We've got an integrator who fits out a planetary test yard for one customer, and they want a small solar-powered rover that surveys sandy, stony ground on its own. Five a year. It has to stand in the customer's transport bay with its antenna off: 450 mm long, 500 wide, 300 high. One person lifts it, so keep it under 7 kg empty. On top of that it carries 1 kg of payload, changed from outside at the site. Their payload modules want 5 V and I2C through a four-pole JST SM plug.

It should do at least 0.15 m/s on firm ground, turn on the spot, climb 20° of dry sand, and keep every wheel on the ground with a 30 mm stone under one of them. Standing level, it needs 110 mm clear under the belly. Plan for 2.5 hours without sun at an average draw of 20 W, and at least 10 W from the panels in full sun. Their chargers are for 11.1 V lithium-ion packs, so stay with that. It talks to the yard's 900 MHz mesh network, sees what is in front of it, and carries the customer's infrared spectrometer low down, looking forward. That module is 44 x 40 x 19 mm, 80 g, 5 V and 1 W. There's fine sand everywhere, but they won't run it in rain.

We're a small prototype machine shop. Five a year won't carry a mould or a die, and one fitter builds the whole thing with hand tools. The integrator has no workshop on site, so they must be able to change a drive motor there with plain hand tools.

# The design

**What the sand and the stone ask for**

I aim for 6 kg empty. With its payload the rover then weighs 7 kg, or 69 N, so each of four wheels carries about 17 N on average. On a 20° slope the weight pulls back with 24 N. I allow a rolling resistance in sand of a quarter of the load, another 16 N. At a tyre radius of 58.5 mm that is 40 / 4 x 0.0585 = 0.58 N m a wheel.

A 30 mm stone under one wheel twists the ground by a quarter of its height at each wheel. One diagonal pair must rise 7.5 mm and the other must drop 7.5 mm. A rigid frame would lift a wheel.

**Four wheels, each on its own sprung arm**

Six wheels would spread the load better, but a wheel with its arm and motor comes to about 0.58 kg. Two more would take a 6.0 kg rover to 7.2 kg, over the limit. Two rocking sides joined by a balance bar would also follow the stone. The bar, though, must cross the space that electronics and battery need, or pass over the solar cells, and it cushions nothing.

So four arms splay out from pivots 114 mm apart. Each is 150 mm long and stands 37° from plumb. The wheelbase is 287 mm and the track 326 mm. An arm swings 22° up and 8° down, which moves the wheel 41 mm up and 11 mm down.

Steered wheels would need four more drives and four more seals against sand. Skidding round is simpler. With a side grip of 0.7 the scrub moment is 0.7 x 69 x 0.144 = 7.0 N m. Over the track that is 21 N a side, or 0.62 N m a wheel.

**Springs and towers**

Each arm has a coil-over strut on a bought, sealed oil damper. The spring gives 7.4 N/mm and is squeezed 4.5 mm at rest, so it pushes with 33 N on a 27.7 mm lever: 0.92 N m. At the bump stop it gives 7.4 x 16.3 = 121 N on 33 mm, or 4.0 N m. That is 32 N at the wheel, nearly twice its share of the load.

The strut pushes on a post of 42CrMo4. At the post's 5.5 mm root the bending is 117 N x 22 mm / 16.3 mm³ = 158 MPa, against a yield of 750. A plain M3 rod would bend.

The upper ends meet at a tower on each rail. With one arm at its stop, the strut pushes 116 N along the rail and 33 N up, 39 mm above two 4 mm dowels set 28 mm apart. That is 116 x 39 + 33 x 14 = 5.0 N m, and with the direct push about 200 N on the worse pin. That is 16 MPa in the pin and about 21 on the tower's hole, against 240 for 6061-T6, so the dowels take this, and the two M3 bolts only clamp.

**Pivots that overhang**

The wheel stands 79 mm outside the rail's face and the strut 20 mm. At the bump stop their moments combine to √(1.9² + 2.3²) = 3.0 N m in the 8 mm pivot shaft, or 61 MPa. Skidding sideways there adds at most 0.7 x 32 N x 188 mm = 4.2 N m. A blow of three times the first figure covers both: 183 MPa, against 600 for tempered 420 stainless. The shaft turns in two flanged bronze bushes in one reamed bore, behind greased felt rings.

**A motor that comes out on site**

Each wheel has a 22 mm brushless gearmotor of 250:1. It gives 7 mN m x 250 x 0.63 = 1.1 N m lasting and 1.8 peak, at 30 rpm. That covers both 0.58 and 0.62 N m. On the slope the lower pair carries about three quarters of the load, so it may need 40 x 0.75 / 2 x 0.0585 = 0.88 N m a wheel. Turning in sand adds rolling resistance, 0.25 x 17 x 0.0585 = 0.25 N m, and comes to 0.87. Both are below the lasting torque, the second only if all four wheels share the turn.

The motor sits in a tube bored from 28 mm square bar, screwed to a web. Beyond the web two 6801 bearings carry the hub, so the gearhead's shaft takes torque only. In a turn on the spot, 12 N of side force at the tyre puts 12 x 58.5 / 8 = 88 N on each bearing, and the wheel's 17 N brings the outer one to 110 N, against a static rating of about 1000 N.

To change a motor, the user peels out the end cap, unplugs the motor, and takes off the wheel and the four screws of the seal cap. The hub slides off its key with its bearings, three M2 screws come out, and the motor leaves by the inner end. The arm stays on the rover.

The tyre is a bought 117 x 61 mm model-car paddle tyre on a printed nylon rim.

**Frame and compartments**

Two 28 mm aluminium rails and two cross bars make a frame of 168 x 220 mm. The rails are solid at the pivots and the ends, and pocketed between. A folded housing on top holds three 96 x 90 mm boards and the radio. A box in front holds the camera, and three range sensors sit on the front bar. The rear box holds the payload drawer, which comes out 100 mm on its lead so that the module is strapped in and plugged in outside. The spectrometer has a milled case under the left rail.

**Cells and pack**

A deck over the body holds four modules of 1.5 W. That is 6 W, short of 10. Wings at its sides add 3.6 W on the left and 3.4 W on the right, where one module is a shorter one to clear the antenna: 13 W in all. The wings are fixed, since a span of 452 mm already fits the bay.

The pack is 11.1 V and 5 Ah, so 55.5 Wh / 20 W = 2.8 h. It hangs between the rails in a box that comes off from below.

**Leads**

Motor leads run up inside the arms, leave the open tops with a loop, and enter the boxes through slit grommets. On the boards each kind of circuit has its own plug, and plugs that are alike have the same supply on the same pins. The leads of the deck and the right wing have enough slack to plug in while the deck is held above the housing; the left wing's plug goes in through the side window. That window, and the notch in the right wall where the other leads come in, are then shut with foam, cut a little too large and slit for the leads. Both openings reach up to the deck and can't grip the foam all round, so dots of silicone hold it, and peel off for service.

**Making five a year**

Without moulds or dies, structure is milled or sawn from stock aluminium, and pocket corners have radii that a stout cutter can follow. Housing and plates are laser-cut 5052 sheet, folded where needed at a 2 mm radius. Boxes, rims and the deck's covers are printed in PA12 with 1 to 3 mm walls, bosses and hooks included. Round pieces are turned. Foam and felt are cut with a knife. The boards get a coat of lacquer, with their sockets masked.

**Order of building**

Frame and bushes come first, then housing and boards, boxes, towers, arms and struts. The instrument follows, then the finished deck, plugged in and lowered, the foam in window and notch, and the silicone in grommets and joints. Lids, payload drawer, wheels and battery come last. Four side screws release the deck for service, once the foam and the silicone round the wing brackets are off.

**Check against the brief**

- Size, standing: 404 x 452 x 272 mm. Met. With all arms at their stops it grows to 484 mm long.
- Mass: 6.0 kg empty. Met.
- Payload: 5 V, I2C and the JST SM plug, from outside. Met. 1 kg: not met for most instruments. The room under the straps is only about 100 x 51 x 31 mm, or 158 cm³, so most instruments will fill it long before they weigh 1 kg. Drawer and rear box must grow to suit the largest module, whose size we need from the buyer; that costs some mass.
- Speed: 30 rpm at 12 V gives 0.18 m/s, or 0.17 at 11.1 V. Met. With the pack nearly empty, at 9 V, it drops to 0.14, so the motors need a faster winding; to be tested.
- Turning on the spot: not shown. Each wheel's 10.6 N of thrust, 181 mm below the pivot, twists its arm with 1.9 N m, twice what the spring gives at rest, so one diagonal pair may do the turn alone. That takes over 21 x 0.0585 = 1.2 N m a wheel, more than the lasting 1.1. It must be worked out, and may ask for stronger motors. Grip to be tested.
- 20° of sand: torque met. Grip to be tested: 40 N of thrust on 65 N of load asks for 0.62, about all that dry sand gives, so bigger tyres may be needed.
- 30 mm stone: 7.5 mm needed, 11 mm of droop available. Met on level ground. On a 20° slope the upper wheels carry only about 8 N each. By weight alone their arms hang over 8 mm lower, and under 3 mm of droop is left: missed there. The struts need longer, softer springs and more droop, to be tested.
- Belly clearance: 128 mm standing empty. Met. The payload costs a few millimetres at the rear, and at the bump stops 87 mm is left. The motor tubes beside the wheels clear the ground by only 39 mm.
- Running time: 2.8 h from the rated capacity. Met with a fresh pack, but 2.5 h takes 90% of it, so an aged or cold pack is to be tested.
- Panels: 13 W by the modules' ratings at 25 °C. At 60 °C they give about 14% less, and the diodes and the right wing's lower voltage take some 5%: 10.6 W, too near the limit to call met. An antenna 14 mm thick could shade the right wing, the deck or both at once, each with its modules in series; without that wing 9.6 W is left, without the deck 7 W, without both 3.6 W, all short. So the rover has a wire whip 2 mm thick, on a foot that ends level with the wing's glass: hot, wing and deck together can spare 0.6 of their 7.7 W, and even so thin a shadow, lying along a cell, takes more than that share if the cell is under 26 mm wide. Six cells in a 3 V module are about 11 mm each, so stronger modules are needed. That width is to be checked on the modules, and the whip tested in the yard, together with the radio's reach. The wire's bare end could hurt an eye, so it needs a cap, which isn't in the model yet, and the whip is screwed off before anyone lifts the rover.
- 11.1 V pack, mesh radio, forward view and spectrometer: met. The software for surveying on its own is still to be written and tested.
- Motor change on site: met, with hand tools, fresh thread lock for the screws and a little silicone for the end cap.
- Sand: the drives are sealed. Sand would reach the boards through the housing's service window, the notch for the leads in its right wall and the 3 mm slot between each box lid and the deck beam beside it, so foam shuts all of these. The leads leave most of each grommet's bore open, 12.4 mm wide in the housing's floor and 7.4 mm in the boxes, so silicone fills the bores round them. It also shuts the 0.5 mm joints between boxes and housing and round the wing brackets. A felt ring each closes the 0.5 mm gap round the camera and the spectrometer's nose, and lacquer guards the boards against what still gets in. Dust inside is to be tested, and so is how warm the shut housing gets; rain is ruled out. With the drawer out, the hatch lies open to the boards and needs a curtain, not drawn so far.
- Five a year without moulds or dies: met. One fitter with hand tools: met except for the clinched studs, nuts and standoffs. They need a press, so the sheets must be ordered with them in.

There is no brake. Shorted windings and gear friction hold the rover, so creep on a slope is to be tested. There is no stop button either; the switch on the rear box cuts the drives.

I haven't yet worked the changes for the payload, the speed on a low pack, the stone on a slope, the panels, the whip's cap and the hatch's curtain into the model that follows. They and the open question of turning on the spot hold up the release.

design.py (build123d, millimetres) builds the pieces and their assembly, and ends with product, the parts list, where each made piece names the folder of its shop programs. Its other words: bodies: what moves as one, the first standing still; joins: how the copies of a body hold; joints: a tree, each at 0 in the pose drawn; stops: copies that meet at the end of a range; loops: pins that close a linkage; rolls: how it runs on the floor; springs: their two ends; cables: drawn only; order: each copy with the way it comes from, and how far; show: about six seconds of the product at work; along: threaded on before the wire is fixed; yearly: how many are made in a year; spec: the ratings, loads, sizes and flows of such a product; drives: what moves each axis; tools: tool points with their payload; tolerances: datums, sizes and fits that matter, by piece. Part 1 of 4:

FILE: design.py
"""Solar micro-rover: four sprung arms, four driven paddle wheels, skid steering.

x runs along the wheel axes (+x is the rover's left), the camera looks toward -y, z is up.
On an arm, u runs from the pivot down to the wheel and v out of its upper face.
"""
from collections import namedtuple
from math import cos, dist, radians, sin, sqrt

from build123d import *


SIDES = (1, -1)
LEGS = [(1, -1), (1, 1), (-1, -1), (-1, 1)]  # side and end of each arm
LEG_NAMES = ["front left", "rear left", "front right", "rear right"]

# ---- Threads: pitch and clearance hole
PITCH = {2: 0.4, 2.5: 0.45, 3: 0.5, 4: 0.7, 5: 0.8}
CLEAR = {2: 2.4, 2.5: 2.9, 3: 3.4, 4: 4.5}
CSK_D = {2.5: 5.6, 3: 6.8}  # ISO 10642 heads
SLIP = 0.2  # a block in a raw tube's bore
LEAD = 0.4  # lead-in chamfers
TAP_SMALL, TAP_USUAL, TAP_LONG, TAP_EYE = (5.3, 6.3), (7, 8.5), (8, 9.5), (17.5, 19)  # depths of thread and drill

# ---- Wheel
TYRE_R, CROWN_R, SHOULDER_R, TYRE_W, TYRE_WALL = 58.5, 51.5, 47.5, 61, 2.8
PADDLES, PADDLE_ROOT, PADDLE_TIP, PADDLE_KNEE, PADDLE_HOOK, PADDLE_END = 10, 5, 2.4, 21, 6, 27.8
SIDE_RIB_R, SIDE_RIB, MOULD_LINE = 45.5, (1.2, 1.8), (0.6, 0.3)  # ring on each side wall, and the seam round the crown
BEAD_R, BEAD_Z, LIP_R, LIP_T, RIM_WALL = 32.5, 28.5, 34.5, 1.5, 2.5
DISH_R, RIM_HOLES, RIM_HOLE_D, RIM_HOLE_R, RIM_WEB, RIM_BOSS_R = 26, 8, 11, 19.5, 3, 12.5
WHEEL_X = 163

# ---- Arm
ARM_ANGLE, ARM_DROOP, ARM_BUMP = 37, 8, 22
ARM, ARM_WALL, ARM_X, ARM_LENGTH, ARM_TOP, ARM_TAB = 22, 1.5, 99, 150, 9, 9.5
TUBE, TUBE_WALL, TUBE_X = 28, 2, 78
AXLE_V = ARM / 2 - ARM_WALL - TUBE / 2  # the arm's tab lies on the motor tube
ARM_FOOT = ARM_LENGTH - TUBE / 2
BOLT_OFF, STUD_L, STUD_IN = 11, 16, 4.5  # the studs stand in the motor tube's solid corners
TAB_BOLT, BRACKET_BOLT_X, TOP_BOLT_X = 5.5, 137, 128
BRACKET_X, BRACKET_L, BRACKET_W, BRACKET_H, BRACKET_T = 111, 32, 30, 20, 1.5
BLOCK = ARM - 2 * ARM_WALL - SLIP
BLOCK_TOP, BLOCK_FOOT, WIRE_WAY = 6, 12, 6  # pivot block and its corner channels
TOE_T, TOE_NOTCH, TOE_REACH = 3, 2.5, TUBE / 2 - AXLE_V
FOOT_H, FOOT_PIN_D, FOOT_PIN_RISE = 15.5, 3, 10.5  # plug and cross pin in the arm's foot
WIRE_NOTCH, WIRE_V, WIRE_RISE = 4, 7.2, 5.5
SPARE_HOLE, SPARE_U = 2, 9

# ---- Wheel drive
MOTOR_D, MOTOR_L, GEARHEAD_L, MOTOR_FACE, MOTOR_BORE = 22, 16, 38, 143, 22.5
MOTOR_BACK, MOTOR_PLUG = MOTOR_FACE - GEARHEAD_L - MOTOR_L, (4.2, 11.3, 4)
SHAFT_D, SHAFT_L, SHAFT_FLOAT, PILOT_D, PILOT_L, MOTOR_PCD = 6, 16, 0.1, 10, 2, 16
KEY, KEY_L, KEY_OUT, KEYWAY_OUT = 2, 8, 0.8, 1.05  # DIN 6885 key, and how far it and its way stand out of the shaft
MOTOR_LEAD, LEAD_NOTCH = 6, 2.4
MOTOR_WEB, RELIEF_D, HEAD_BORE_D = 2.5, 19, 4.2
BEARING_BORE, BEARING_D, BEARING_W, BEARING_GAP, BEARING_FLOAT = 12, 21, 5, 3, 0.2  # two 6801-2RS
CLIP_GROOVE_D, CLIP_GROOVE, CLIP_T, CLIP_D = 11.5, 1.1, 1, 15  # DIN 471 circlip
SPACER_D, SPACER_PLAY = 14, 0.1
SEAL_BORE, SEAL_D, SEAL_W = 14, 20, 3  # lip seal
SEAL_CAP_T, SEAL_CAP_SPIGOT, SEAL_CAP_SCREW = 4, 1.3, 10.2
HUB_X, HUB_NOSE, HUB_BORE, KEYWAY_L = 148, 2, 13, 10.5
BEARING_X = [HUB_X + HUB_NOSE + k * (BEARING_W + BEARING_GAP) for k in (0, 1)]
TUBE_END = BEARING_X[1] + BEARING_W + BEARING_FLOAT + SEAL_CAP_SPIGOT
TUBE_LENGTH = TUBE_END - TUBE_X
HEX_AF, HEX_L, HEX_IN, HUB_PILOT_D, HUB_STUD, WEB_NIP = 17, 5, 4.5, 7, 7.5, 0.1  # 17 mm hobby wheel hexagon
HEX_X = TUBE_END + SEAL_CAP_T + 0.5
NUT_X = HEX_X + HEX_L + RIM_WEB
CAP_ROOM, CAP_R, CAP_SEAT, CAP_T, CAP_BOSS = TUBE - 2 * TUBE_WALL, 2.5, 3, 2, 8

# ---- Frame
SIN_A, COS_A = sin(radians(ARM_ANGLE)), cos(radians(ARM_ANGLE))
PIVOT_Y, PIVOT_Z = 57, TYRE_R + ARM_LENGTH * COS_A - AXLE_V * SIN_A
FRAME_X, RAIL_END, BAR_T = 84, 105, 5
RAIL_X, FRAME_Y = FRAME_X - TUBE / 2, RAIL_END + BAR_T
FRAME_Z0, FRAME_Z1 = PIVOT_Z - TUBE / 2, PIVOT_Z + TUBE / 2
CORNER, CORNER_T, CORNER_HOLE, CORNER_Z = 19, 2, 14, 7
END_SCREW_X, SIDE_SCREW_Y = FRAME_X + CORNER_T - CORNER_HOLE, FRAME_Y + CORNER_T - CORNER_HOLE
RAIL_POCKETS, POCKET_H, POCKET_DEPTH, POCKET_R = ((-93, -73), (-39, 39), (73, 93)), 23, 21, 7  # in the rail's inner face
TOP_SCREW_X, FLOOR_SCREW_Y, BOX_SCREW_Y = 64, 44, (68, 98)
CASE_SCREW_Y = (FLOOR_SCREW_Y, BOX_SCREW_Y[0])
PIVOT_D, PIVOT_PLAY, PIVOT_IN, PIVOT_THREAD, RING_D, RING_FLATS = 8, 0.08, 11, 10, 20, 18
BUSH_D, BUSH_GRIP, BUSH_L, BUSH_FLANGE_D, BUSH_FLANGE, END_PLAY = 11, 0.04, 10, 14, 1.5, 0.15
FELT_D, FELT_HOLE, FELT_T = 18, 13.6, 2  # greased felt rings, stretched over the flanges, keep sand out of the bushes
ARM_IN = ARM_X - ARM / 2
RING_T = ARM_IN - FRAME_X - BUSH_FLANGE - END_PLAY
JOURNAL_L = TUBE + 2 * (BUSH_FLANGE + END_PLAY)

# ---- Coil-over strut on a bought oil damper; s runs from the clevis pin up to the top eye
STRUT_X, POST_U, PIN_V, POST_TIP = 104, 6, 36, 46
POST_SPIGOT_D, POST_SPIGOT, POST_HEX, POST_FOOT, POST_D, POST_NECK, POST_TIP_D = 6, 11, 8, 3, 5.5, 4, 3
POST_HEAD_D, POST_FLATS, POST_FLAT_DOWN = 7.6, 3.9, 7
CLEVIS, CLEVIS_SLOT, CLEVIS_NOSE, CLEVIS_NECK, CLEVIS_L, PIN_D = 8, 4.15, 5, 6, 16, 4  # DIN 71752 G 4 x 8, where a ball link would bind
E_CLIP = (7, 3.2, 0.6)  # DIN 6799
EYE_Y, EYE_Z, EYE_D, EYE_W, EYE_FLAT, SLEEVE_D, SLEEVE_BORE = 14, PIVOT_Z + 47, 10, 5, 8, 5, 3.1


def strut_length(swing):
    a = radians(ARM_ANGLE + swing)
    pin = (PIVOT_Y + POST_U * sin(a) + PIN_V * cos(a), PIVOT_Z - POST_U * cos(a) + PIN_V * sin(a))
    return dist(pin, (EYE_Y, EYE_Z))


STRUT_L = strut_length(0)
BUMP = round(STRUT_L - strut_length(ARM_BUMP), 1)
DROOP = round(strut_length(-ARM_DROOP) - STRUT_L, 1)
SPRING_D, SPRING_WIRE, SPRING_COILS, SPRING_FITTED, SPRING_FREE = 19, 2.3, 7, 42, 46.5
SEAT_D, SEAT_FACE, SEAT_H, SEAT_SPIGOT, SEAT_RECESS = 20, 4, 7, 14, 4.5
ROD_D, ROD_THREAD, GUIDE_L, PISTON_D, PISTON_L = 4, 7.5, 7, 10, 4
BUMP_D, BUMP_T, BUMP_HOLE = 11, 4, 3.6  # rubber travel stop
BARREL_D, BARREL_L, BODY_THREAD, THREAD_L = 12.5, 19.5, 14, 11.5
HEAD_D, HEAD_L, COLLAR_D, COLLAR_T = 16, 5.5, 20, 3.5
SEAT_S = CLEVIS_L - SEAT_RECESS
SPRING_S, BUMP_S = SEAT_S + SEAT_FACE, SEAT_S + SEAT_H
BODY_S = BUMP_S + BUMP_T + BUMP
ROD_L = BODY_S + GUIDE_L + DROOP - CLEVIS_L
BODY_L = STRUT_L - BODY_S
TOWER_W, TOWER_T, TOWER_OUT, TOWER_DOWN, TOWER_UP = 38, 5, 26, 51, 8
LUG_GAP, LUG_DOWN, LUG_CHAMFER, SLOT_W, SLOT_UP = 12, 6, 2, 5.4, 5.6
TOWER_BOLT_Y, TOWER_BOLT_Z = 7, PIVOT_Z + 4
DOWEL_D, DOWEL_L, DOWEL_Y, DOWEL_Z = 4, 8, 14, PIVOT_Z + 8  # two ISO 2338 m6 pins, shut in between rail and tower, carry the struts' moment
RAIL_SEAT, TOWER_SEAT, REAM_STOCK, REAM_SHORT = 5, 3.5, 0.2, 0.5  # depths of their H7 holes; the drill is thinner, and goes deeper
DOWEL_SLIDE_D, DOWEL_POSITION = 4.02, 0.02  # the pins are tight in the rail and slide in the tower; each pair of holes is reamed in one set-up

# ---- Folded sheet
SHEET, BEND_R = 2, 2
FOLD = SHEET + BEND_R
HOUSING_Y, HOUSING_H = 57, 63
WINDOW_Y, WINDOW_Z, WINDOW_STEP = (-41, 14), 36, (-3, 46)
FOAM_T, FOAM_IN, LEAD_SLIT, PORT_LEADS = 5, 1, (-20.5, 54.2), ((-3.2, 2), (-0.8, 2), (2, 2), (2, -1.5))  # foam in the window and the notch, and the leads through it
END_WINDOW_W, END_WINDOW_Z = 124, 12  # opens the board stack's sockets to each box
PORT_D, FLOOR_PORT, SIDE_PORT, GROMMET_T = 15, (-42, 38), (-32, 46), 1.3  # cable ports
PILLAR_W, PILLAR_T, PILLAR_SCREW_Z, PILLAR_TIE_Z, PILLAR_BOTTOM = 12, 8, (10, 54), 40, 5  # corner pillars
PILLAR_X, PILLAR_Y = FRAME_X - SHEET - PILLAR_W / 2, HOUSING_Y - SHEET - PILLAR_T / 2
BEAM_W, BEAM_H, BEAM_STUD_X, BEAM_Y = 8, 15, 52, PILLAR_Y - 0.5  # beams under the deck
BEAM_L = 2 * PILLAR_X - PILLAR_W - SLIP
CLINCH_D, CLINCH_STUD_D = 4.2, 3

# ---- Battery box between the rails
PACK_X, PACK_Y, PACK_H, PAD_W, PAD_T = 75, 65, 22, 20, 4.5  # three 21700 cells side by side; the pad is squeezed by a third
BAY_W, BAY_L, BAY_Y, BAY_WALL, BAY_FLOOR, BAY_R = 92, 70, -16, 2, 3, 3
PACK_PLAY, PACK_RIB_H = 0.5, 12
PACK_AT = Vector(BAY_W / 2 - BAY_WALL - PACK_PLAY - PACK_X / 2, BAY_Y, FRAME_Z0 + BAY_FLOOR)
BAY_SCREW, BAY_EAR_W, BAY_EAR_T = (50.5, 22), 10, 5
PACK_SOCKET, PACK_SOCKET_HOLE = (-38.8, -36), (7.2, 8.6)  # panel cut-out of a four-pole Micro-Fit 3.0 housing

BOX_W, BOX_D, BOX_H, BOX_R, BOX_WALL, LID_T = 165, 90, 54, 5, 2.5, 3
BOX_Y = HOUSING_Y + 0.5 + BOX_D / 2
LID_SCREW, LID_HOLE = (75, 38), 3.6  # ISO 273 coarse, between two printed pieces
HOOK_X, HOOK_W, HOOK_T, HOOK_DOWN, HOOK_PLAY = 71, 10, 2, 2, 0.3  # hold the lid's inner edge, under the deck
BOSS_D, RIB, RIB_PITCH, INSERT_HOLE = 10, 1.5, 10, (4, 8)
LEAD_PORT_D, LEAD_PORT_Y, LEAD_PORT_Z, SENSOR_PORT_Y = 10, 69, 17, 84
CAMERA_Z, CAMERA_BOARD, CAMERA_HOLES, CAMERA_BOSS, HOLDER, LENS_D, LENS_OUT = 34, 32, 28, 5, 17, 15, 15
SWITCH_Y, SWITCH_Z, SWITCH_HOLE = 122, 27, (19.1, 12.8)  # rocker switch in the rear box's right wall
TRAY_W, TRAY_L, TRAY_LIP, TRAY_WALL, TRAY_FLOOR, TRAY_PLAY, TRAY_GUIDE = 105, 66, 12, 2, 3.5, 0.5, 6  # payload drawer
HATCH_H, HATCH_LAP, TRAY_FACE_W, TRAY_SCREW = 36, 2, 127, (58.5, 18)
STRAP_X, STRAP_W, STRAP_T, STRAP_SPAN, STRAP_SLOT, STRAP_GROOVE = 28, 12, 1.2, 51, 3, 1.5
TRAY_SOCKET, TRAY_SOCKET_HOLE, TRAY_SOCKET_L = (76.5, 28), (12.6, 5.6), 10  # panel cut-out of a four-pole JST SM housing, and its reach to each side
EAR_OUT, EAR_TOP, EAR_LOW, EAR_BACK = 20, 34, 22, 20  # carries that socket behind the tray, above the motor leads
PAYLOAD_LEAD, CLEAT_W, CLEAT_L, CLEAT_BRIDGE, TIE_W, TIE_T = 3, 6, 8, 3, 2.5, 1  # its lead is tied to a post in the rear box
SENSOR_PITCH, SENSOR_HOLES = 44.6, 37  # Sharp GP2Y0A02 ears

# ---- Solar deck
DECK_W, DECK_L, DECK_Y, DECK_T, CELL_T = 175, 244, 8, 2.5, 2.5
DECK_Z = FRAME_Z1 + HOUSING_H
LINER_T = 1  # double-sided foam tape between each plate and its glass
DECK_CELL, DECK_SEAM, DECK_EDGE_R, CELL_GAP = (85, 121), 4, 1.5, 1.5
DECK_WINDOW = (30, 90, 29, 58)  # width, length and centre of the openings under the cells
WING_W, WING_L, WING_X, WING_RISE = 136, 198, 90, 4.5
WING_Z = DECK_Z + WING_RISE
WING_CELL, SHORT_CELL, CELL_NICK = (66.5, 64.5), 40, 1.5
CELL_PAD, CELL_PAD_IN, CELL_PAD_CLEAR = (8, 4, 0.3), 4, 4  # a solder pad on the back of each end of a module, and the air between it and the plate
WING_WINDOW, LINK_D, PANEL_LEAD = (42, 26), 1.1, 1.6  # openings under the modules
SPAR_X, SPAR_L, SPAR_W, SPAR_T, SPAR_PAD = 48, 102, 40, 4, 32
SPAR_DECK_X, SPAR_WING_X, SPAR_STUD_Y = (53, 76), (123, 145), 14
COVER_X, COVER_L, SEAM_COVER_L, COVER_DEPTH, COVER_WALL, COVER_R, COVER_PLAY = (131, 195), 36, 13, 3.5, 1, 2.5, 0.1
NOTCH_DEPTH, COVER_REACH, COVER_WAY = 11, 10, 2.2  # the notch under a wing's end pad, the cover's leg in it, and the way for the lead along the edge
ANTENNA_X, ANTENNA_D, ANTENNA_FOOT, ANTENNA_WIRE, ANTENNA_L, ANTENNA_HOLE = 107, 14, 8, 2, 86, 17
SMA_D, SMA_HOLE, SMA_PITCH = 6.35, 6.5, 0.706  # 1/4-36 bulkhead jack
SUN_AT = (-214, 102)

# ---- Board stack, of the PC/104 outline
BOARD_W, BOARD_L, BOARD_T, BOARD_R, BOARD_X, BOARD_HOLE, BOARD_HOLES = 96, 90, 1.6, 2, 30, 3.2, (86, 80)
STANDOFF_L, SPACER_L = 20, (15.2, 12)
BOARD_Z = [FRAME_Z1 + STANDOFF_L + sum(SPACER_L[:k]) + k * BOARD_T for k in range(3)]
BUS_AT, BUS_PITCH, BUS_ROWS, BUS_PIN, BUS_HOLE, BUS_TAIL = (42, 19), 2.54, 10, 0.7, 1, 3
BUS_SOCKET_H, STACK_SOCKET_H, STACK_TAIL, HEADER_H, HEADER_PIN, BUS_DEPTH = 11, 8.5, 10.5, 2.5, 6, 6.5
JACK_AT = (42.5, -28)
JACK_PIN, JACK_LEG, JACK_LEG_D = (-6.76, 1.25), (-2.05, 6), 2.3  # pin 1 and shell legs of the USB type B socket
SOCKET_WALL, PLUG_IN, PLUG_OUT, PLUG_GRIP, PLUG_KEY = 0.6, 3.4, 2, 0.04, 2
# Side-entry sockets: pitch, width beyond the end pins, from the pins to the back and to the mouth, height, and how far the plug stands out
Series = namedtuple("Series", "name pitch ends back mouth height plug")
SERIES = {"PH": Series("JST PH", 2, 3.9, 1.35, 6.25, 4.8, PLUG_OUT), "GH": Series("JST GH", 1.25, 4.5, -0.25, 4.3, 4.25, PLUG_OUT),
          "XH": Series("JST XH", 2.5, 4.9, 2.3, 9.2, 6.1, PLUG_OUT),
          "VH": Series("JST VH", 3.96, 3.9, 2, 13.4, 8.5, PLUG_OUT), "XT": Series("AMASS XT30", 5, 5.2, -4.1, 13.1, 5.2, 7)}
POWER_HOLES = {"battery": 1.9, "switch": 1.7}
END_ROW, SIDE_ROW, POWER_ROW, PAYLOAD_ROW, GH_OUT, MOTOR_X, PHASE_X = 38.5, 41.5, 34.5, 35.5, 1.5, 20, 5
HALL_AT = (-6.25, -GH_OUT)
# Each kind of circuit has a plug of its own; plugs that are alike have the same supply on the same pins
#   PH2 panels, PH3 motor phases, PH4 5 V serial units, XH4 payload, GH2 thermistor, GH3 range sensors, GH4 sun sensor, GH5 Hall sensors, GH6 radio, VH2 switch, XT30 pack
Socket = namedtuple("Socket", "board series poles at turn")  # the mouth faces -y before it is turned
SOCKETS = {
    **{f"{leg} phases": Socket(0, "PH", 3, (s * MOTOR_X - e * PHASE_X, e * END_ROW), 90 + 90 * e) for (s, e), leg in zip(LEGS, LEG_NAMES)},
    **{f"{leg} Hall": Socket(0, "GH", 5, (s * MOTOR_X - e * HALL_AT[0], e * (END_ROW - HALL_AT[1])), 90 + 90 * e) for (s, e), leg in zip(LEGS, LEG_NAMES)},
    **{f"range {n}": Socket(1, "GH", 3, (x, -END_ROW - GH_OUT), 0) for n, x in enumerate((-28, -16, -4), 1)},
    "camera": Socket(1, "PH", 4, (11, -END_ROW), 0), "radio": Socket(1, "GH", 6, (-SIDE_ROW - GH_OUT, -10), 270), "sun": Socket(1, "GH", 4, (-SIDE_ROW - GH_OUT, 6), 270),
    "instrument": Socket(1, "PH", 4, (-SIDE_ROW, 22), 270), "payload": Socket(1, "XH", 4, (-4, PAYLOAD_ROW), 180),
    "left wing": Socket(2, "PH", 2, (SIDE_ROW, -20), 90), "right wing": Socket(2, "PH", 2, (-SIDE_ROW, -20), 270),
    "deck": Socket(2, "PH", 2, (-SIDE_ROW, -10), 270), "thermistor": Socket(2, "GH", 2, (-SIDE_ROW - GH_OUT, -0.5), 270),
    "battery": Socket(2, "XT", 2, (-POWER_ROW, 13), 270), "switch": Socket(2, "VH", 2, (-POWER_ROW, 26), 270)}
CLEAT_X, CLEAT_Y = BOARD_X + SOCKETS["payload"].at[0], BOX_Y - BOX_D / 2 + CLEAT_L / 2
CLEAT_TOP = BOARD_Z[1] + BOARD_T + (SERIES["XH"].height - PAYLOAD_LEAD) / 2  # the lead runs straight from its plug on to the post
RADIO_X, RADIO_SIZE, RADIO_HOLES, RADIO_STANDOFF = -52, (32, 50), (24, 42), 6

# ---- Instrument under the left rail
CASE_X, CASE_Y, CASE_W, CASE_L, CASE_H, CASE_WALL, CASE_R, CASE_ROOM_R = 35, 28, 63, 50, 36, 3, 3, 9
CASE_Z = FRAME_Z0 - CASE_H / 2
CASE_SIDE = CASE_W - CASE_H / 2
CASE_SCREWS = [(CASE_SIDE - 3.6, CASE_H / 2 - 3.6), (CASE_SIDE - 3.6, 3.6 - CASE_H / 2), (3.6 - CASE_H / 2, CASE_H / 2 - 3.6)]
CASE_MOUNTS = [(TOP_SCREW_X - CASE_X, y - CASE_Y) for y in CASE_SCREW_Y]
CASE_HEEL_R, SEAM_Y, SEAM_DEPTH, FACE_SCREW = 6, 35, 0.4, (39, 4)
GROOVE_Y, GROOVE_Z, GROOVE_W, GROOVE_DEPTH, VENT_Y, VENT_Z, VENT_D = 15, (-2, 14), 2, 1, 26, (3, 6, 9), 1.2
HOOD_D, HOOD_T, APERTURE, HOOD_SCREW = 33, 6, 10, 8.5
DRIVER_PORT = 8  # M8 x 1, plugged, under each mounting screw
MODULE_SIZE, MODULE_SCREW_X, CASE_PORT = (44, 40, 19), (0, 24), (12, 0, 11)

CM, CMIN, CMAX = Align.CENTER, Align.MIN, Align.MAX
ON, UNDER = (CM, CM, CMIN), (CM, CM, CMAX)
X, Y, Z = Vector(1, 0, 0), Vector(0, 1, 0), Vector(0, 0, 1)


# ================================================================ Features that several pieces share
def holes(way, points, d, depth, point=False):
    """Drills the part being built from each point along a direction; with point, the drill's cone stays."""
    with Locations(*[Plane(origin=p, z_dir=way) for p in points]):
        Cylinder(d / 2, depth, align=ON, mode=Mode.SUBTRACT)
        if point:
            with Locations((0, 0, depth)):
                Cone(d / 2, 0, 0.3 * d, align=ON, mode=Mode.SUBTRACT)


def tapped(way, points, d, thread, depth):
    """Blind tapped holes: the thread, and the tap drill's hole beyond it."""
    holes(way, points, d, thread)
    holes(way, points, d - PITCH[d], depth, point=True)


def dowel_holes(way, points, d, depth):
    """Blind reamed holes with a lead-in, and the flat drill's hole beyond them."""
    holes(way, points, d, depth)
    holes(way, points, DOWEL_D - REAM_STOCK, depth + REAM_SHORT)
    with Locations(*[Plane(origin=p, z_dir=way) for p in points]):
        Cone((DOWEL_D + LEAD) / 2, DOWEL_D / 2, LEAD / 2, align=ON, mode=Mode.SUBTRACT)


def turned(outline):
    """Half section of a round piece, as (radius, z) corners."""
    with BuildSketch(Plane.XZ) as section:
        Polygon(*outline, align=None)
    return section.sketch


def flange(plane, reach, height, width):
    """A wall folded up from a floor: reach and height are outside sizes in the plane's x and y."""
    with BuildSketch(plane) as section:
        with Locations((reach - FOLD, FOLD)):
            Circle(FOLD)
            Circle(BEND_R, mode=Mode.SUBTRACT)
            Rectangle(FOLD, FOLD, align=(CMIN, CMAX), mode=Mode.INTERSECT)
        with Locations((reach - SHEET, FOLD)):
            Rectangle(SHEET, height - FOLD, align=(CMIN, CMIN))
    return extrude(section.sketch, width / 2, both=True, mode=Mode.PRIVATE)


def ring(outer, inner, height):
    with BuildPart() as part:
        with BuildSketch():
            Circle(outer / 2)
            Circle(inner / 2, mode=Mode.SUBTRACT)
        extrude(amount=height)
    return part.part


def mirrored(piece):
    with BuildPart() as part:
        add(piece)
        mirror(about=Plane.XZ, mode=Mode.REPLACE)
    return part.part


def grid(x, y):
    return [(i * x, j * y) for i in SIDES for j in SIDES]


# ================================================================ Frame
RAIL_TOP_HOLES = [(TOP_SCREW_X - RAIL_X, e * y, TUBE / 2) for e in SIDES for y in (FLOOR_SCREW_Y, *BOX_SCREW_Y)]
RAIL_CASE_HOLES = [(TOP_SCREW_X - RAIL_X, y, -TUBE / 2) for y in CASE_SCREW_Y]


def make_side_rail():
    """One bar, pocketed from its inner face; both pivots are reamed in it."""
    half = TUBE / 2
    with BuildPart() as part:
        Box(TUBE, 2 * RAIL_END, TUBE)
        holes(-X, [(half, e * PIVOT_Y, 0) for e in SIDES], BUSH_D, TUBE)
        chamfer(edges().filter_by(GeomType.CIRCLE), LEAD)
        with BuildSketch(Plane.YZ.offset(-half)):
            for start, end in RAIL_POCKETS:
                with Locations((start, 0)):
                    RectangleRounded(end - start, POCKET_H, POCKET_R, align=(CMIN, CM))
        extrude(amount=POCKET_DEPTH, mode=Mode.SUBTRACT)
        holes(-X, [(half, e * TOWER_BOLT_Y, TOWER_BOLT_Z - PIVOT_Z) for e in SIDES], 3, TUBE - POCKET_DEPTH)
        dowel_holes(-X, [(half, e * DOWEL_Y, DOWEL_Z - PIVOT_Z) for e in SIDES], DOWEL_D, RAIL_SEAT)
        tapped(-X, [(half, y, z) for y, z in grid(SIDE_SCREW_Y, CORNER_Z)], 3, *TAP_USUAL)
        for e in SIDES:
            tapped(-e * Y, [(END_SCREW_X - RAIL_X, e * RAIL_END, k * CORNER_Z) for k in SIDES], 3, *TAP_USUAL)
        tapped(-Z, RAIL_TOP_HOLES, 3, *TAP_LONG)
        tapped(Z, RAIL_CASE_HOLES, 3, *TAP_LONG)
    return part.part


SENSOR_SCREWS = [i * SENSOR_PITCH + k * SENSOR_HOLES / 2 for i in (-1, 0, 1) for k in SIDES]


def make_cross_bar():
    with BuildPart() as part:
        Box(2 * FRAME_X, BAR_T, TUBE)
        holes(Y, [(x, -BAR_T / 2, z) for x, z in grid(END_SCREW_X, CORNER_Z)], CLEAR[3], BAR_T)
        holes(Y, [(x, -BAR_T / 2, 0) for x in SENSOR_SCREWS], 3, BAR_T)
    return part.part


def make_corner_bracket():
    with BuildPart() as part:
        with BuildSketch():
            Rectangle(CORNER, CORNER_T, align=(CMIN, CMIN))
            Rectangle(CORNER_T, CORNER, align=(CMIN, CMIN))
        extrude(amount=TUBE / 2, both=True)
        holes(Y, [(CORNER_HOLE, 0, k * CORNER_Z) for k in SIDES], CLEAR[3], CORNER_T)
        holes(X, [(0, CORNER_HOLE, k * CORNER_Z) for k in SIDES], CLEAR[3], CORNER_T)
    return part.part


BUSH_SKIN = [((BUSH_D + BUSH_GRIP) / 2 - LEAD, -BUSH_L), ((BUSH_D + BUSH_GRIP) / 2, LEAD - BUSH_L), ((BUSH_D + BUSH_GRIP) / 2, 0),
             (BUSH_FLANGE_D / 2, 0), (BUSH_FLANGE_D / 2, BUSH_FLANGE)]


def make_pivot_bush():
    r = PIVOT_D / 2
    with BuildPart() as part:
        revolve(turned([(r, -BUSH_L), *BUSH_SKIN, (r + LEAD, BUSH_FLANGE), (r, BUSH_FLANGE - LEAD)]), Axis.Z)
    return part.part


JOURNAL_R, JOURNAL_END = (PIVOT_D - PIVOT_PLAY) / 2, -RING_T - JOURNAL_L
PIVOT_SKIN = [(1.9, JOURNAL_END - PIVOT_THREAD), (2.5, JOURNAL_END - PIVOT_THREAD + 0.6), (2.5, JOURNAL_END), (JOURNAL_R - LEAD / 2, JOURNAL_END),
              (JOURNAL_R, JOURNAL_END + LEAD), (JOURNAL_R, -RING_T), (RING_D / 2, -RING_T), (RING_D / 2, 0), (JOURNAL_R, 0),
              (JOURNAL_R, PIVOT_IN - LEAD), (JOURNAL_R - LEAD, PIVOT_IN)]


def make_pivot_shaft():
    """Its M5 nut clamps a thick washer on the journal's end, and the collar's flats hold it meanwhile."""
    with BuildPart() as part:
        revolve(turned([(0, PIVOT_SKIN[0][1]), *PIVOT_SKIN, (0, PIVOT_IN)]), Axis.Z)
        with Locations(*[(k * (RING_FLATS + RING_D) / 2, 0, 0) for k in SIDES]):
            Box(RING_D, RING_D, RING_T, align=UNDER, mode=Mode.SUBTRACT)
        tapped(-Z, [(0, 0, PIVOT_IN)], 3, *TAP_USUAL)
    return part.part


def make_felt_ring():
    return ring(FELT_D, FELT_HOLE, FELT_T)


def make_camera_felt():
    """Stretched over the camera's holder; the box's wall pushes it home."""
    with BuildPart() as part:
        with BuildSketch():
            with Locations((0, 2.5)):
                Rectangle(HOLDER + 5, HOLDER + 10)
                Rectangle(HOLDER - 2 * SLIP, HOLDER + 5 - 2 * SLIP, mode=Mode.SUBTRACT)
        extrude(amount=FELT_T)
    return part.part


def make_nose_felt():
    """Stretched over the spectrometer's nose; the case's wall pushes it home."""
    return ring(FELT_D, APERTURE - 1 - 2 * SLIP, FELT_T)


def make_strut_tower():
    """A plate, dowelled and bolted to the rail, with two slotted lugs for the struts' top eyes."""
    with BuildPart() as part:
        with BuildSketch(Plane.YZ):
            with Locations((0, TOWER_UP)):
                Rectangle(TOWER_W, TOWER_UP + TOWER_DOWN, align=(CM, CMAX))
        extrude(amount=TOWER_T)
        with BuildSketch(Plane.YZ):
            with Locations(*[(e * (TOWER_W + LUG_GAP) / 4, TOWER_UP) for e in SIDES]):
                Rectangle((TOWER_W - LUG_GAP) / 2, TOWER_UP + LUG_DOWN, align=(CM, CMAX))
        extrude(amount=TOWER_OUT)
        chamfer(edges().filter_by(Axis.Y).group_by(Axis.X)[-1].group_by(Axis.Z)[-1], LUG_CHAMFER)
        with Locations((STRUT_X - FRAME_X, 0, SLOT_UP)):
            Box(SLOT_W, TOWER_W, SLOT_UP + LUG_DOWN, align=UNDER, mode=Mode.SUBTRACT)
        eyes = [(TOWER_OUT, e * EYE_Y, 0) for e in SIDES]
        tapped(-X, eyes, 3, *TAP_EYE)
        holes(-X, eyes, CLEAR[3], FRAME_X + TOWER_OUT - STRUT_X)
        holes(X, [(0, e * TOWER_BOLT_Y, TOWER_BOLT_Z - EYE_Z) for e in SIDES], CLEAR[3], TOWER_T)
        dowel_holes(X, [(0, e * DOWEL_Y, DOWEL_Z - EYE_Z) for e in SIDES], DOWEL_SLIDE_D, TOWER_SEAT)
    return part.part


# ================================================================ Arm and wheel drive
def make_arm_a():
    """Square tube; its upper wall runs on as a tab over the motor tube. The motor's leads are laid into two notches."""
    half, bore, end = ARM / 2, ARM - 2 * ARM_WALL, ARM_LENGTH + ARM_TAB
    with BuildPart() as part:
        with BuildSketch(Plane.XY.offset(ARM_TOP)):
            Rectangle(ARM, ARM)
            Rectangle(bore, bore, mode=Mode.SUBTRACT)
        extrude(amount=-ARM_TOP - end)
        with BuildSketch(Plane.YZ):
            with Locations((-half, -ARM_FOOT)):
                Rectangle(ARM - ARM_WALL, end - ARM_FOOT, align=(CMIN, CMAX))
                Rectangle(TOE_NOTCH, TOE_T + SLIP, align=(CMIN, CMIN))
        extrude(amount=half, both=True, mode=Mode.SUBTRACT)
        with BuildSketch(Plane.YZ.offset(-half)):
            with Locations(*[(k * WIRE_V, -ARM_FOOT) for k in SIDES]):
                SlotCenterToCenter(2 * WIRE_RISE, WIRE_NOTCH, rotation=90)
        extrude(amount=ARM_WALL, mode=Mode.SUBTRACT)
        holes(X, [(-half, 0, 0)], PIVOT_D, ARM_WALL)
        holes(-X, [(half, 0, 0)], CLEAR[3], ARM_WALL)
        holes(-X, [(half, 0, -SPARE_U)], SPARE_HOLE, ARM_WALL)
        holes(-Y, [(STRUT_X - ARM_X, half, -POST_U)], POST_SPIGOT_D + SLIP, ARM_WALL)
        holes(Y, [(STRUT_X - ARM_X, -half, -POST_U)], CLEAR[3], ARM_WALL)
        holes(-Y, [(ARM_X - STRUT_X, half, -POST_U)], SPARE_HOLE, ARM)
        holes(-Y, [(k * TAB_BOLT, half, BOLT_OFF - ARM_LENGTH) for k in SIDES], CLEAR[2.5], ARM_WALL)
        holes(X, [(-half, 0, FOOT_PIN_RISE - ARM_FOOT)], FOOT_PIN_D, ARM)
    return part.part


def make_arm_b():
    return mirrored(make_arm_a())


def make_pivot_block():
    """Sits in the arm's top and takes the pivot shaft and the spring post."""
    half = BLOCK / 2
    with BuildPart() as part:
        with BuildSketch(Plane.XY.offset(BLOCK_TOP)):
            Rectangle(BLOCK, BLOCK)
            chamfer(vertices().group_by(Axis.X)[-1], LEAD)
            chamfer(vertices().group_by(Axis.X)[0], WIRE_WAY)
        extrude(amount=-BLOCK_TOP - BLOCK_FOOT)
        holes(X, [(-half, 0, 0)], PIVOT_D, PIVOT_IN - ARM_WALL + 0.5, point=True)
        holes(X, [(-half, 0, 0)], CLEAR[3], BLOCK)
        holes(Y, [(STRUT_X - ARM_X, -half, -POST_U)], POST_SPIGOT_D, BLOCK)
    return part.part


def make_foot_bracket():
    """Bolted on the motor tube at toe and heel; its plug is pinned in the arm's foot."""
    with BuildPart() as part:
        with BuildSketch():
            with Locations((0, BLOCK / 2)):
                Rectangle(BLOCK, BLOCK / 2 + TOE_REACH, align=(CM, CMAX))
        extrude(amount=TOE_T)
        with BuildSketch():
            Rectangle(BLOCK, BLOCK)
            chamfer(vertices(), WIRE_WAY)
        extrude(amount=FOOT_H)
        holes(Z, [(0, AXLE_V + k * BOLT_OFF, 0) for k in SIDES], CLEAR[2.5], FOOT_H)
        holes(X, [(-BLOCK / 2, 0, FOOT_PIN_RISE)], FOOT_PIN_D, BLOCK)
    return part.part


# Studs in the motor tube: (x, across the face) on its upper face and on its top face; the heel screw stands inside the arm
FACE_BOLTS = [(ARM_X - TAB_BOLT, BOLT_OFF), (ARM_X + TAB_BOLT, BOLT_OFF), (BRACKET_BOLT_X, BOLT_OFF), (BRACKET_BOLT_X, -BOLT_OFF)]
TOP_BOLTS, HEEL_SCREW = [(ARM_X, -BOLT_OFF), (TOP_BOLT_X, BOLT_OFF)], (ARM_X, BOLT_OFF)
MOTOR_SCREWS = [(MOTOR_PCD / 2 * sin(radians(a)), MOTOR_PCD / 2 * cos(radians(a))) for a in (0, 120, 240)]
SEAL_CAP_SCREWS = grid(SEAL_CAP_SCREW, SEAL_CAP_SCREW)


def make_motor_tube_a():
    """Bored from square bar: the gearmotor is screwed to a web, and both wheel bearings run in one seat beyond it."""
    half, web, mouth = TUBE / 2, MOTOR_FACE + MOTOR_WEB - TUBE_X, [(TUBE_LENGTH, 0, 0)]
    with BuildPart() as part:
        Box(TUBE_LENGTH, TUBE, TUBE, align=(CMIN, CM, CM))
        holes(-X, mouth, BEARING_D, TUBE_END - BEARING_X[0])
        chamfer(edges().filter_by(GeomType.CIRCLE).group_by(Axis.X)[-1], LEAD)
        holes(-X, mouth, RELIEF_D, TUBE_LENGTH - web)
        holes(-X, mouth, PILOT_D, TUBE_LENGTH)
        holes(X, [(0, 0, 0)], MOTOR_BORE, MOTOR_FACE - TUBE_X)
        with BuildSketch(Plane.YZ):
            RectangleRounded(CAP_ROOM, CAP_ROOM, CAP_R)
        extrude(amount=CAP_SEAT, mode=Mode.SUBTRACT)
        holes(-X, [(web, y, z) for z, y in MOTOR_SCREWS], CLEAR[2], MOTOR_WEB)
        holes(X, [(web, y, z) for z, y in MOTOR_SCREWS], HEAD_BORE_D, BEARING_X[0] - TUBE_X - web)
        tapped(-X, [(TUBE_LENGTH, y, z) for y, z in SEAL_CAP_SCREWS], 2.5, *TAP_SMALL)
        tapped(-Y, [(x - TUBE_X, half, z) for x, z in FACE_BOLTS], 2.5, *TAP_SMALL)
        tapped(-Z, [(x - TUBE_X, y, half) for x, y in TOP_BOLTS + [HEEL_SCREW]], 2.5, *TAP_SMALL)
    return part.part


def make_motor_tube_b():
    return mirrored(make_motor_tube_a())


def make_motor_bracket_a():
    """An angle on the tube's upper edge; it stiffens the bored length between arm and wheel."""
    edge = TUBE / 2 + BRACKET_T
    with BuildPart() as part:
        with BuildSketch(Plane.YZ):
            with Locations((edge, edge)):
                Rectangle(BRACKET_T, BRACKET_W, align=(CMAX, CMAX))
                Rectangle(BRACKET_H, BRACKET_T, align=(CMAX, CMAX))
        extrude(amount=BRACKET_L)
        holes(-Y, [(x - BRACKET_X, edge, z) for x, z in FACE_BOLTS[2:]], CLEAR[2.5], BRACKET_T)
        holes(-Z, [(x - BRACKET_X, y, edge) for x, y in TOP_BOLTS[1:]], CLEAR[2.5], BRACKET_T)
    return part.part


def make_motor_bracket_b():
    return mirrored(make_motor_bracket_a())


SEAL_CAP_R = (BEARING_D - 0.1) / 2


def make_seal_cap():
    """Carries the lip seal and keeps the outer bearing in; with its four screws out, the whole hub slides off the motor."""
    with BuildPart() as part:
        Box(TUBE, TUBE, SEAL_CAP_T, align=ON)
        Cylinder(SEAL_CAP_R, SEAL_CAP_SPIGOT, align=UNDER)
        holes(-Z, [(0, 0, SEAL_CAP_T)], SEAL_D, SEAL_W)
        chamfer(edges().filter_by(GeomType.CIRCLE).group_by(Axis.Z)[-1], LEAD)
        holes(-Z, [(0, 0, SEAL_CAP_T)], RELIEF_D, SEAL_CAP_T + SEAL_CAP_SPIGOT)
        with Locations(*[(x, y, SEAL_CAP_T) for x, y in SEAL_CAP_SCREWS]):
            CounterSinkHole(CLEAR[2.5] / 2, CSK_D[2.5] / 2, counter_sink_angle=90)
    return part.part


def make_end_cap():
    """The leads are laid into its two open notches."""
    with BuildPart() as part:
        with BuildSketch():
            RectangleRounded(CAP_ROOM - 2 * SLIP, CAP_ROOM - 2 * SLIP, CAP_R)
            with Locations(*[(k * MOTOR_LEAD, CAP_ROOM / 2) for k in SIDES]):
                SlotCenterToCenter(CAP_ROOM - 2 * MOTOR_LEAD, LEAD_NOTCH, rotation=90, mode=Mode.SUBTRACT)
        extrude(amount=CAP_T)
        with Locations((0, 0, CAP_T)):
            Cylinder(CAP_BOSS / 2, CAP_SEAT - CAP_T, align=ON)
        holes(-Z, [(0, 0, CAP_SEAT)], 2.5, 1.5)
    return part.part


HEX_R = HEX_AF / sqrt(3)
HUB_SHOULDER, HUB_HEX, HUB_FACE = BEARING_X[1] + BEARING_W - HUB_X, HEX_X - HUB_X, HEX_X + HEX_L - HUB_X
HUB_PILOT, HUB_END = NUT_X - WEB_NIP - HUB_X, NUT_X + HUB_STUD - HUB_X
HUB_SKIN = [(BEARING_BORE / 2 - LEAD / 2, 0), (BEARING_BORE / 2, LEAD), (BEARING_BORE / 2, HUB_SHOULDER), (SEAL_BORE / 2 - LEAD / 2, HUB_SHOULDER),
            (SEAL_BORE / 2, HUB_SHOULDER + 2 * LEAD), (SEAL_BORE / 2, HUB_HEX), (HEX_R + 0.1, HUB_HEX), (HEX_R + 0.1, HUB_FACE - 0.8), (HEX_R - 0.7, HUB_FACE),
            (HUB_PILOT_D / 2, HUB_FACE), (HUB_PILOT_D / 2, HUB_PILOT), (2, HUB_PILOT), (2, HUB_END - 0.5), (1.5, HUB_END)]


def make_hub():
    """Runs in two bearings and floats on the keyed motor shaft; the wheel nut clamps its washer on the pilot."""
    with BuildPart() as part:
        revolve(turned([(0, 0), *HUB_SKIN, (0, HUB_END)]), Axis.Z)
        with BuildSketch(Plane.XY.offset(HUB_NOSE)):
            Circle(BEARING_BORE)
            Circle(CLIP_GROOVE_D / 2, mode=Mode.SUBTRACT)
        extrude(amount=-CLIP_GROOVE, mode=Mode.SUBTRACT)
        with BuildSketch(Plane.XY.offset(HUB_HEX)):
            Circle(HEX_AF)
            RegularPolygon(HEX_R, 6, mode=Mode.SUBTRACT)
        extrude(amount=HEX_L, mode=Mode.SUBTRACT)
        holes(Z, [(0, 0, 0)], SHAFT_D + SHAFT_FLOAT, HUB_BORE, point=True)
        chamfer(edges().group_by(Axis.Z)[0].sort_by(SortBy.RADIUS)[0], LEAD)
        Box(SHAFT_D / 2 + KEYWAY_OUT, KEY, KEYWAY_L, align=(CMIN, CM, CMIN), mode=Mode.SUBTRACT)
    return part.part


def make_bearing_spacer():
    """Between the two inner rings."""
    return ring(SPACER_D, BEARING_BORE + SPACER_PLAY, BEARING_GAP)


def make_rim():
    """Its web lies flat on the end of the hub's hexagon."""
    face, lip, barrel = NUT_X - WHEEL_X, BEAD_Z + LIP_T, BEAD_R - RIM_WALL
    seat = face - RIM_WEB
    with BuildPart() as part:
        with BuildSketch(Plane.XZ):
            with BuildLine():
                Polyline((RIM_BOSS_R, seat), (RIM_BOSS_R, seat - HEX_IN), (0, seat - HEX_IN), (0, face), (9, face))
                ThreePointArc((9, face), (19, face + 3.2), (DISH_R, face + 10))
                Polyline((DISH_R, face + 10), (DISH_R, lip - 4), (DISH_R + 2.5, lip - 4), (DISH_R + 3.5, lip), (LIP_R, lip), (LIP_R, BEAD_Z),
                         (BEAD_R, BEAD_Z), (BEAD_R, -BEAD_Z), (LIP_R, -BEAD_Z), (LIP_R, -lip), (barrel, -lip), (barrel, face + 9))
                ThreePointArc((barrel, face + 9), (21, face + 0.5), (RIM_BOSS_R, seat))
            make_face()
        revolve(axis=Axis.Z)
        with BuildSketch(Plane.XY.offset(seat)):
            RegularPolygon((HEX_AF + SLIP) / sqrt(3), 6)
        extrude(amount=-HEX_IN, mode=Mode.SUBTRACT)
        holes(Z, [(0, 0, seat)], HUB_PILOT_D + SLIP, RIM_WEB)
        with PolarLocations(RIM_HOLE_R, RIM_HOLES):
            Cylinder(RIM_HOLE_D / 2, lip, align=ON, mode=Mode.SUBTRACT)
    return part.part


def carcass(wall):
    """Section of the tyre without its paddles, or of the room inside it."""
    bead, bulge, heel, shoulder = BEAD_Z - wall, TYRE_W / 2 - wall, LIP_R + 0.3, SHOULDER_R - 0.8 * wall
    with BuildSketch(Plane.XZ) as section:
        with BuildLine():
            Polyline((heel, -bead), (BEAD_R, -bead), (BEAD_R, bead), (heel, bead))
            for k in SIDES:
                ThreePointArc((heel, k * bead), ((heel + shoulder) / 2, k * bulge), (shoulder, k * bead))
            ThreePointArc((shoulder, bead), (CROWN_R - wall, 0), (shoulder, -bead))
        make_face()
    return section.sketch


def make_tyre():
    """Sand tyre: a thin carcass with two staggered rows of hooked paddles."""
    root = SHOULDER_R - 2
    with BuildPart() as paddle:
        for radius, t in ((root, PADDLE_ROOT / 2), (TYRE_R, PADDLE_TIP / 2)):
            with BuildSketch(Plane.YZ.offset(radius)):
                Polygon((-t, 0), (t, 0), (t, PADDLE_KNEE), (PADDLE_HOOK + t, PADDLE_END), (PADDLE_HOOK - t, PADDLE_END), (-t, PADDLE_KNEE), align=None)
        loft(ruled=True)
        with BuildSketch(Plane.XZ):
            Polygon((TYRE_R - 1.5, 0), (TYRE_R, 0), (TYRE_R, 1.5), align=None)
            Polygon((TYRE_R, PADDLE_KNEE + 1.5), (TYRE_R, PADDLE_END), (TYRE_R - 4, PADDLE_END), align=None)
        extrude(amount=2 * PADDLE_HOOK, both=True, mode=Mode.SUBTRACT)
    with BuildPart() as part:
        with BuildSketch(Plane.XZ) as section:
            add(carcass(0).rotate(Axis.X, -90))
            with Locations((SIDE_RIB_R, 0)):
                RectangleRounded(SIDE_RIB[0], 2 * (BEAD_Z + SIDE_RIB[1]), 0.4)
            Rectangle(CROWN_R + MOULD_LINE[1], MOULD_LINE[0], align=(CMIN, CM))
            Rectangle(BEAD_R, TYRE_W, align=(CMIN, CM), mode=Mode.SUBTRACT)
        revolve(section.sketch.rotate(Axis.Z, 90 / PADDLES + 2), Axis.Z)
        with PolarLocations(0, PADDLES):
            add(paddle.part)
        with PolarLocations(0, PADDLES, start_angle=180 / PADDLES):
            add(paddle.part.mirror(Plane.XY))
        revolve(carcass(TYRE_WALL), Axis.Z, mode=Mode.SUBTRACT)
    return part.part


def make_tyre_foam():
    with BuildPart() as part:
        revolve(carcass(TYRE_WALL + 0.1), Axis.Z)
    return part.part


# ================================================================ Strut
POST_PIN, POST_END, POST_SPIGOT_R = PIN_V - ARM / 2, POST_TIP - ARM / 2, POST_SPIGOT_D / 2 - 0.02
POST_SKIN = [(POST_SPIGOT_R - LEAD, -POST_SPIGOT), (POST_SPIGOT_R, LEAD - POST_SPIGOT), (POST_SPIGOT_R, 0), (POST_HEX * 0.6, 0), (POST_HEX * 0.6, POST_FOOT),
             (POST_D / 2, POST_FOOT), (POST_NECK / 2, POST_PIN - 6), (POST_HEAD_D / 2, POST_PIN - 2.5), (POST_HEAD_D / 2, POST_PIN + 2),
             (POST_TIP_D / 2, POST_PIN + 4.5), (POST_TIP_D / 2, POST_END - LEAD), (POST_TIP_D / 2 - LEAD, POST_END)]


def make_spring_post():
    """The strut's lever, with a hexagon foot and an eye for the clevis pin; tapered, where a plain M3 rod would bend."""
    with BuildPart() as part:
        revolve(turned([(0, -POST_SPIGOT), *POST_SKIN, (0, POST_END)]), Axis.Z)
        with BuildSketch():
            Circle(POST_HEX)
            RegularPolygon(POST_HEX / sqrt(3), 6, mode=Mode.SUBTRACT)
        extrude(amount=POST_FOOT, mode=Mode.SUBTRACT)
        with Locations(*[(k * (POST_FLATS + POST_HEX) / 2, 0, POST_PIN - POST_FLAT_DOWN) for k in SIDES]):
            Box(POST_HEX, POST_HEX, POST_END, align=ON, mode=Mode.SUBTRACT)
        holes(X, [(-POST_FLATS / 2, 0, POST_PIN)], PIN_D, POST_FLATS)
        tapped(Z, [(0, 0, -POST_SPIGOT)], 3, *TAP_USUAL)
    return part.part


SEAT_SKIN = [(5.5, 0), (SEAT_D / 2, SEAT_FACE - 1.6), (SEAT_D / 2, SEAT_FACE), (SEAT_SPIGOT / 2, SEAT_FACE), (SEAT_SPIGOT / 2, SEAT_H - LEAD), (SEAT_SPIGOT / 2 - LEAD, SEAT_H)]
SEAT_HOLE, SEAT_BORE = ROD_D + 0.1, CLEVIS + SLIP


def make_spring_seat():
    """Sits over the clevis's neck."""
    with BuildPart() as part:
        revolve(turned([(SEAT_HOLE / 2, 0), *SEAT_SKIN, (SEAT_HOLE / 2, SEAT_H)]), Axis.Z)
        holes(Z, [(0, 0, 0)], SEAT_BORE, SEAT_RECESS)
    return part.part


SLEEVE_SKIN = [(SLEEVE_D / 2 - 0.03, 0), (SLEEVE_D / 2 - 0.03, SLOT_W - 0.35), (SLEEVE_D / 2 - 0.33, SLOT_W - 0.05)]


def make_eye_sleeve():
    """The top eye turns on it, not on the bolt's thread."""
    with BuildPart() as part:
        revolve(turned([(SLEEVE_BORE / 2, 0), *SLEEVE_SKIN, (SLEEVE_BORE / 2, SLEEVE_SKIN[-1][1])]), Axis.Z)
    return part.part


def make_coil_spring():
    return ring(SPRING_D, SPRING_D - 2 * SPRING_WIRE, SPRING_FITTED)


def make_bump_stop():
    return ring(BUMP_D, BUMP_HOLE, BUMP_T)


# ================================================================ Housing and boxes
WALLS = [Plane(origin=(0, 0, 0), x_dir=way, z_dir=way.cross(Z)) for way in (X, -X, Y, -Y)]
STACK_POSTS = [(BOARD_X + x, y) for x, y in grid(BOARD_HOLES[0] / 2, BOARD_HOLES[1] / 2)]
RADIO_POSTS = [(RADIO_X + x, y) for x, y in grid(RADIO_HOLES[0] / 2, RADIO_HOLES[1] / 2)]
BAY_SCREWS = [(x, BAY_Y + y) for x, y in grid(*BAY_SCREW)]
EAR_Z = FOLD + 2
SPAR_NOTCH = (DECK_Y - SPAR_W / 2 - 0.5, DECK_Y + SPAR_W / 2 + 0.5, HOUSING_H - SPAR_T - 0.5)

def make_central_housing():
    """A folded tray for the board stack, with a service window on the left; the deck's leads lift out of a notch on the right."""
    with BuildPart() as part:
        Box(2 * (FRAME_X - FOLD), 2 * (HOUSING_Y - FOLD), SHEET, align=ON)
        for wall in WALLS[:2]:
            add(flange(wall, FRAME_X, HOUSING_H, 2 * (HOUSING_Y - FOLD)))
        for wall in WALLS[2:]:
            add(flange(wall, HOUSING_Y, HOUSING_H, 2 * (FRAME_X - FOLD)))
        with Locations(*[(s * (FRAME_X - SHEET / 2), 0, EAR_Z) for s in SIDES]):
            Box(SHEET, 2 * HOUSING_Y, HOUSING_H - EAR_Z, align=ON)
        with Locations((0, SPAR_NOTCH[0], SPAR_NOTCH[2])):
            Box(2 * FRAME_X, SPAR_NOTCH[1] - SPAR_NOTCH[0], HOUSING_H, align=(CM, CMIN, CMIN), mode=Mode.SUBTRACT)
        for rear, sill in (WINDOW_STEP[0], WINDOW_Z), (WINDOW_Y[1], WINDOW_STEP[1]):
            with Locations((FRAME_X, WINDOW_Y[0], sill)):
                Box(SHEET, rear - WINDOW_Y[0], HOUSING_H, align=(CMAX, CMIN, CMIN), mode=Mode.SUBTRACT)
        with Locations((0, 0, END_WINDOW_Z)):
            Box(END_WINDOW_W, 2 * HOUSING_Y, HOUSING_H, align=ON, mode=Mode.SUBTRACT)
        with BuildSketch(Plane.YZ.offset(-FRAME_X)):
            with Locations((SIDE_PORT[0], HOUSING_H)):
                SlotCenterToCenter(2 * (HOUSING_H - SIDE_PORT[1]), PORT_D, rotation=90)
        extrude(amount=SHEET, mode=Mode.SUBTRACT)
        holes(X, [(-FRAME_X, e * PILLAR_Y, z) for e in SIDES for z in PILLAR_SCREW_Z], CLEAR[3], 2 * FRAME_X)
        with Locations(*[Plane(origin=(s * PILLAR_X, e * HOUSING_Y, PILLAR_TIE_Z), z_dir=e * Y) for s, e in LEGS]):
            CounterSinkHole(CLEAR[2.5] / 2, CSK_D[2.5] / 2, SHEET, counter_sink_angle=90)
        holes(Z, [(*FLOOR_PORT, 0)], PORT_D, SHEET)
        holes(Z, [(x, y, 0) for x, y in grid(TOP_SCREW_X, FLOOR_SCREW_Y)], CLEAR[3], SHEET)
        holes(Z, [(x, y, 0) for x, y in STACK_POSTS + RADIO_POSTS + BAY_SCREWS], CLINCH_D, SHEET)
        with Locations(PACK_SOCKET):
            Box(*PACK_SOCKET_HOLE, SHEET, align=ON, mode=Mode.SUBTRACT)
    return part.part


def make_window_foam():
    """Pressed into the service window, over the strut tower and under the deck and its spar; slit for the left wing's leads."""
    tower, spar, spar_y = EYE_Z + TOWER_UP - FRAME_Z1, HOUSING_H - SPAR_T, DECK_Y - SPAR_W / 2
    (front, rear), (step, sill) = WINDOW_Y, WINDOW_STEP
    with BuildPart() as part:
        with BuildSketch(Plane.YZ):
            Polygon((front, WINDOW_Z), (-TOWER_W / 2, WINDOW_Z), (-TOWER_W / 2, tower), (step, tower), (step, sill), (rear, sill),
                    (rear, spar), (spar_y, spar), (spar_y, HOUSING_H), (front, HOUSING_H), align=None)
            with Locations(LEAD_SLIT):
                SlotOverall(6, 3, mode=Mode.SUBTRACT)
        extrude(amount=FOAM_T)
    return part.part


def make_notch_foam():
    """Pressed into the notch's edging; slit from above for the leads."""
    rise = HOUSING_H - SIDE_PORT[1]
    with BuildPart() as part:
        with BuildSketch(Plane.YZ):
            with Locations((0, rise)):
                SlotCenterToCenter(2 * rise, PORT_D - 2 * GROMMET_T, rotation=90)
                Rectangle(2 * PORT_D, 2 * PORT_D, align=(CM, CMIN), mode=Mode.SUBTRACT)
            with Locations(*PORT_LEADS):
                Circle(1, mode=Mode.SUBTRACT)
        extrude(amount=FOAM_T)
    return part.part


def make_corner_pillar():
    """Ties a side wall to an end wall."""
    with BuildPart() as part:
        with Locations((0, 0, PILLAR_BOTTOM)):
            Box(PILLAR_W, PILLAR_T, HOUSING_H - PILLAR_BOTTOM, align=ON)
        tapped(-X, [(PILLAR_W / 2, 0, PILLAR_SCREW_Z[0])], 3, *TAP_USUAL)
        holes(-X, [(PILLAR_W / 2, 0, PILLAR_SCREW_Z[1])], CLEAR[3], PILLAR_W)
        holes(Y, [(0, -PILLAR_T / 2, PILLAR_TIE_Z)], 2.5, PILLAR_T)
    return part.part


def make_battery_box():
    """Shuts the pack and its plug in under the housing's floor, and comes off from below."""
    with BuildPart() as part:
        with BuildSketch():
            RectangleRounded(BAY_W, BAY_L, BAY_R)
        extrude(amount=TUBE)
        fillet(edges().group_by(Axis.Z)[0], 2)
        with BuildSketch(Plane.XY.offset(TUBE)):
            with GridLocations(0, 2 * BAY_SCREW[1], 1, 2):
                SlotCenterToCenter(2 * BAY_SCREW[0], BAY_EAR_W)
        extrude(amount=-BAY_EAR_T)
        with BuildSketch(Plane.XY.offset(BAY_FLOOR)):
            RectangleRounded(BAY_W - 2 * BAY_WALL, BAY_L - 2 * BAY_WALL, BAY_R - BAY_WALL)
        extrude(amount=TUBE, mode=Mode.SUBTRACT)
        with Locations((PACK_AT.X - PACK_X / 2 - PACK_PLAY, 0, BAY_FLOOR)):
            Box(RIB, BAY_L - BAY_WALL, PACK_RIB_H, align=(CMAX, CM, CMIN))
        holes(-Z, [(x, y, TUBE) for x, y in grid(*BAY_SCREW)], CLEAR[3], BAY_EAR_T)
    return part.part


LID_SCREWS = [(s * LID_SCREW[0], -LID_SCREW[1]) for s in SIDES]
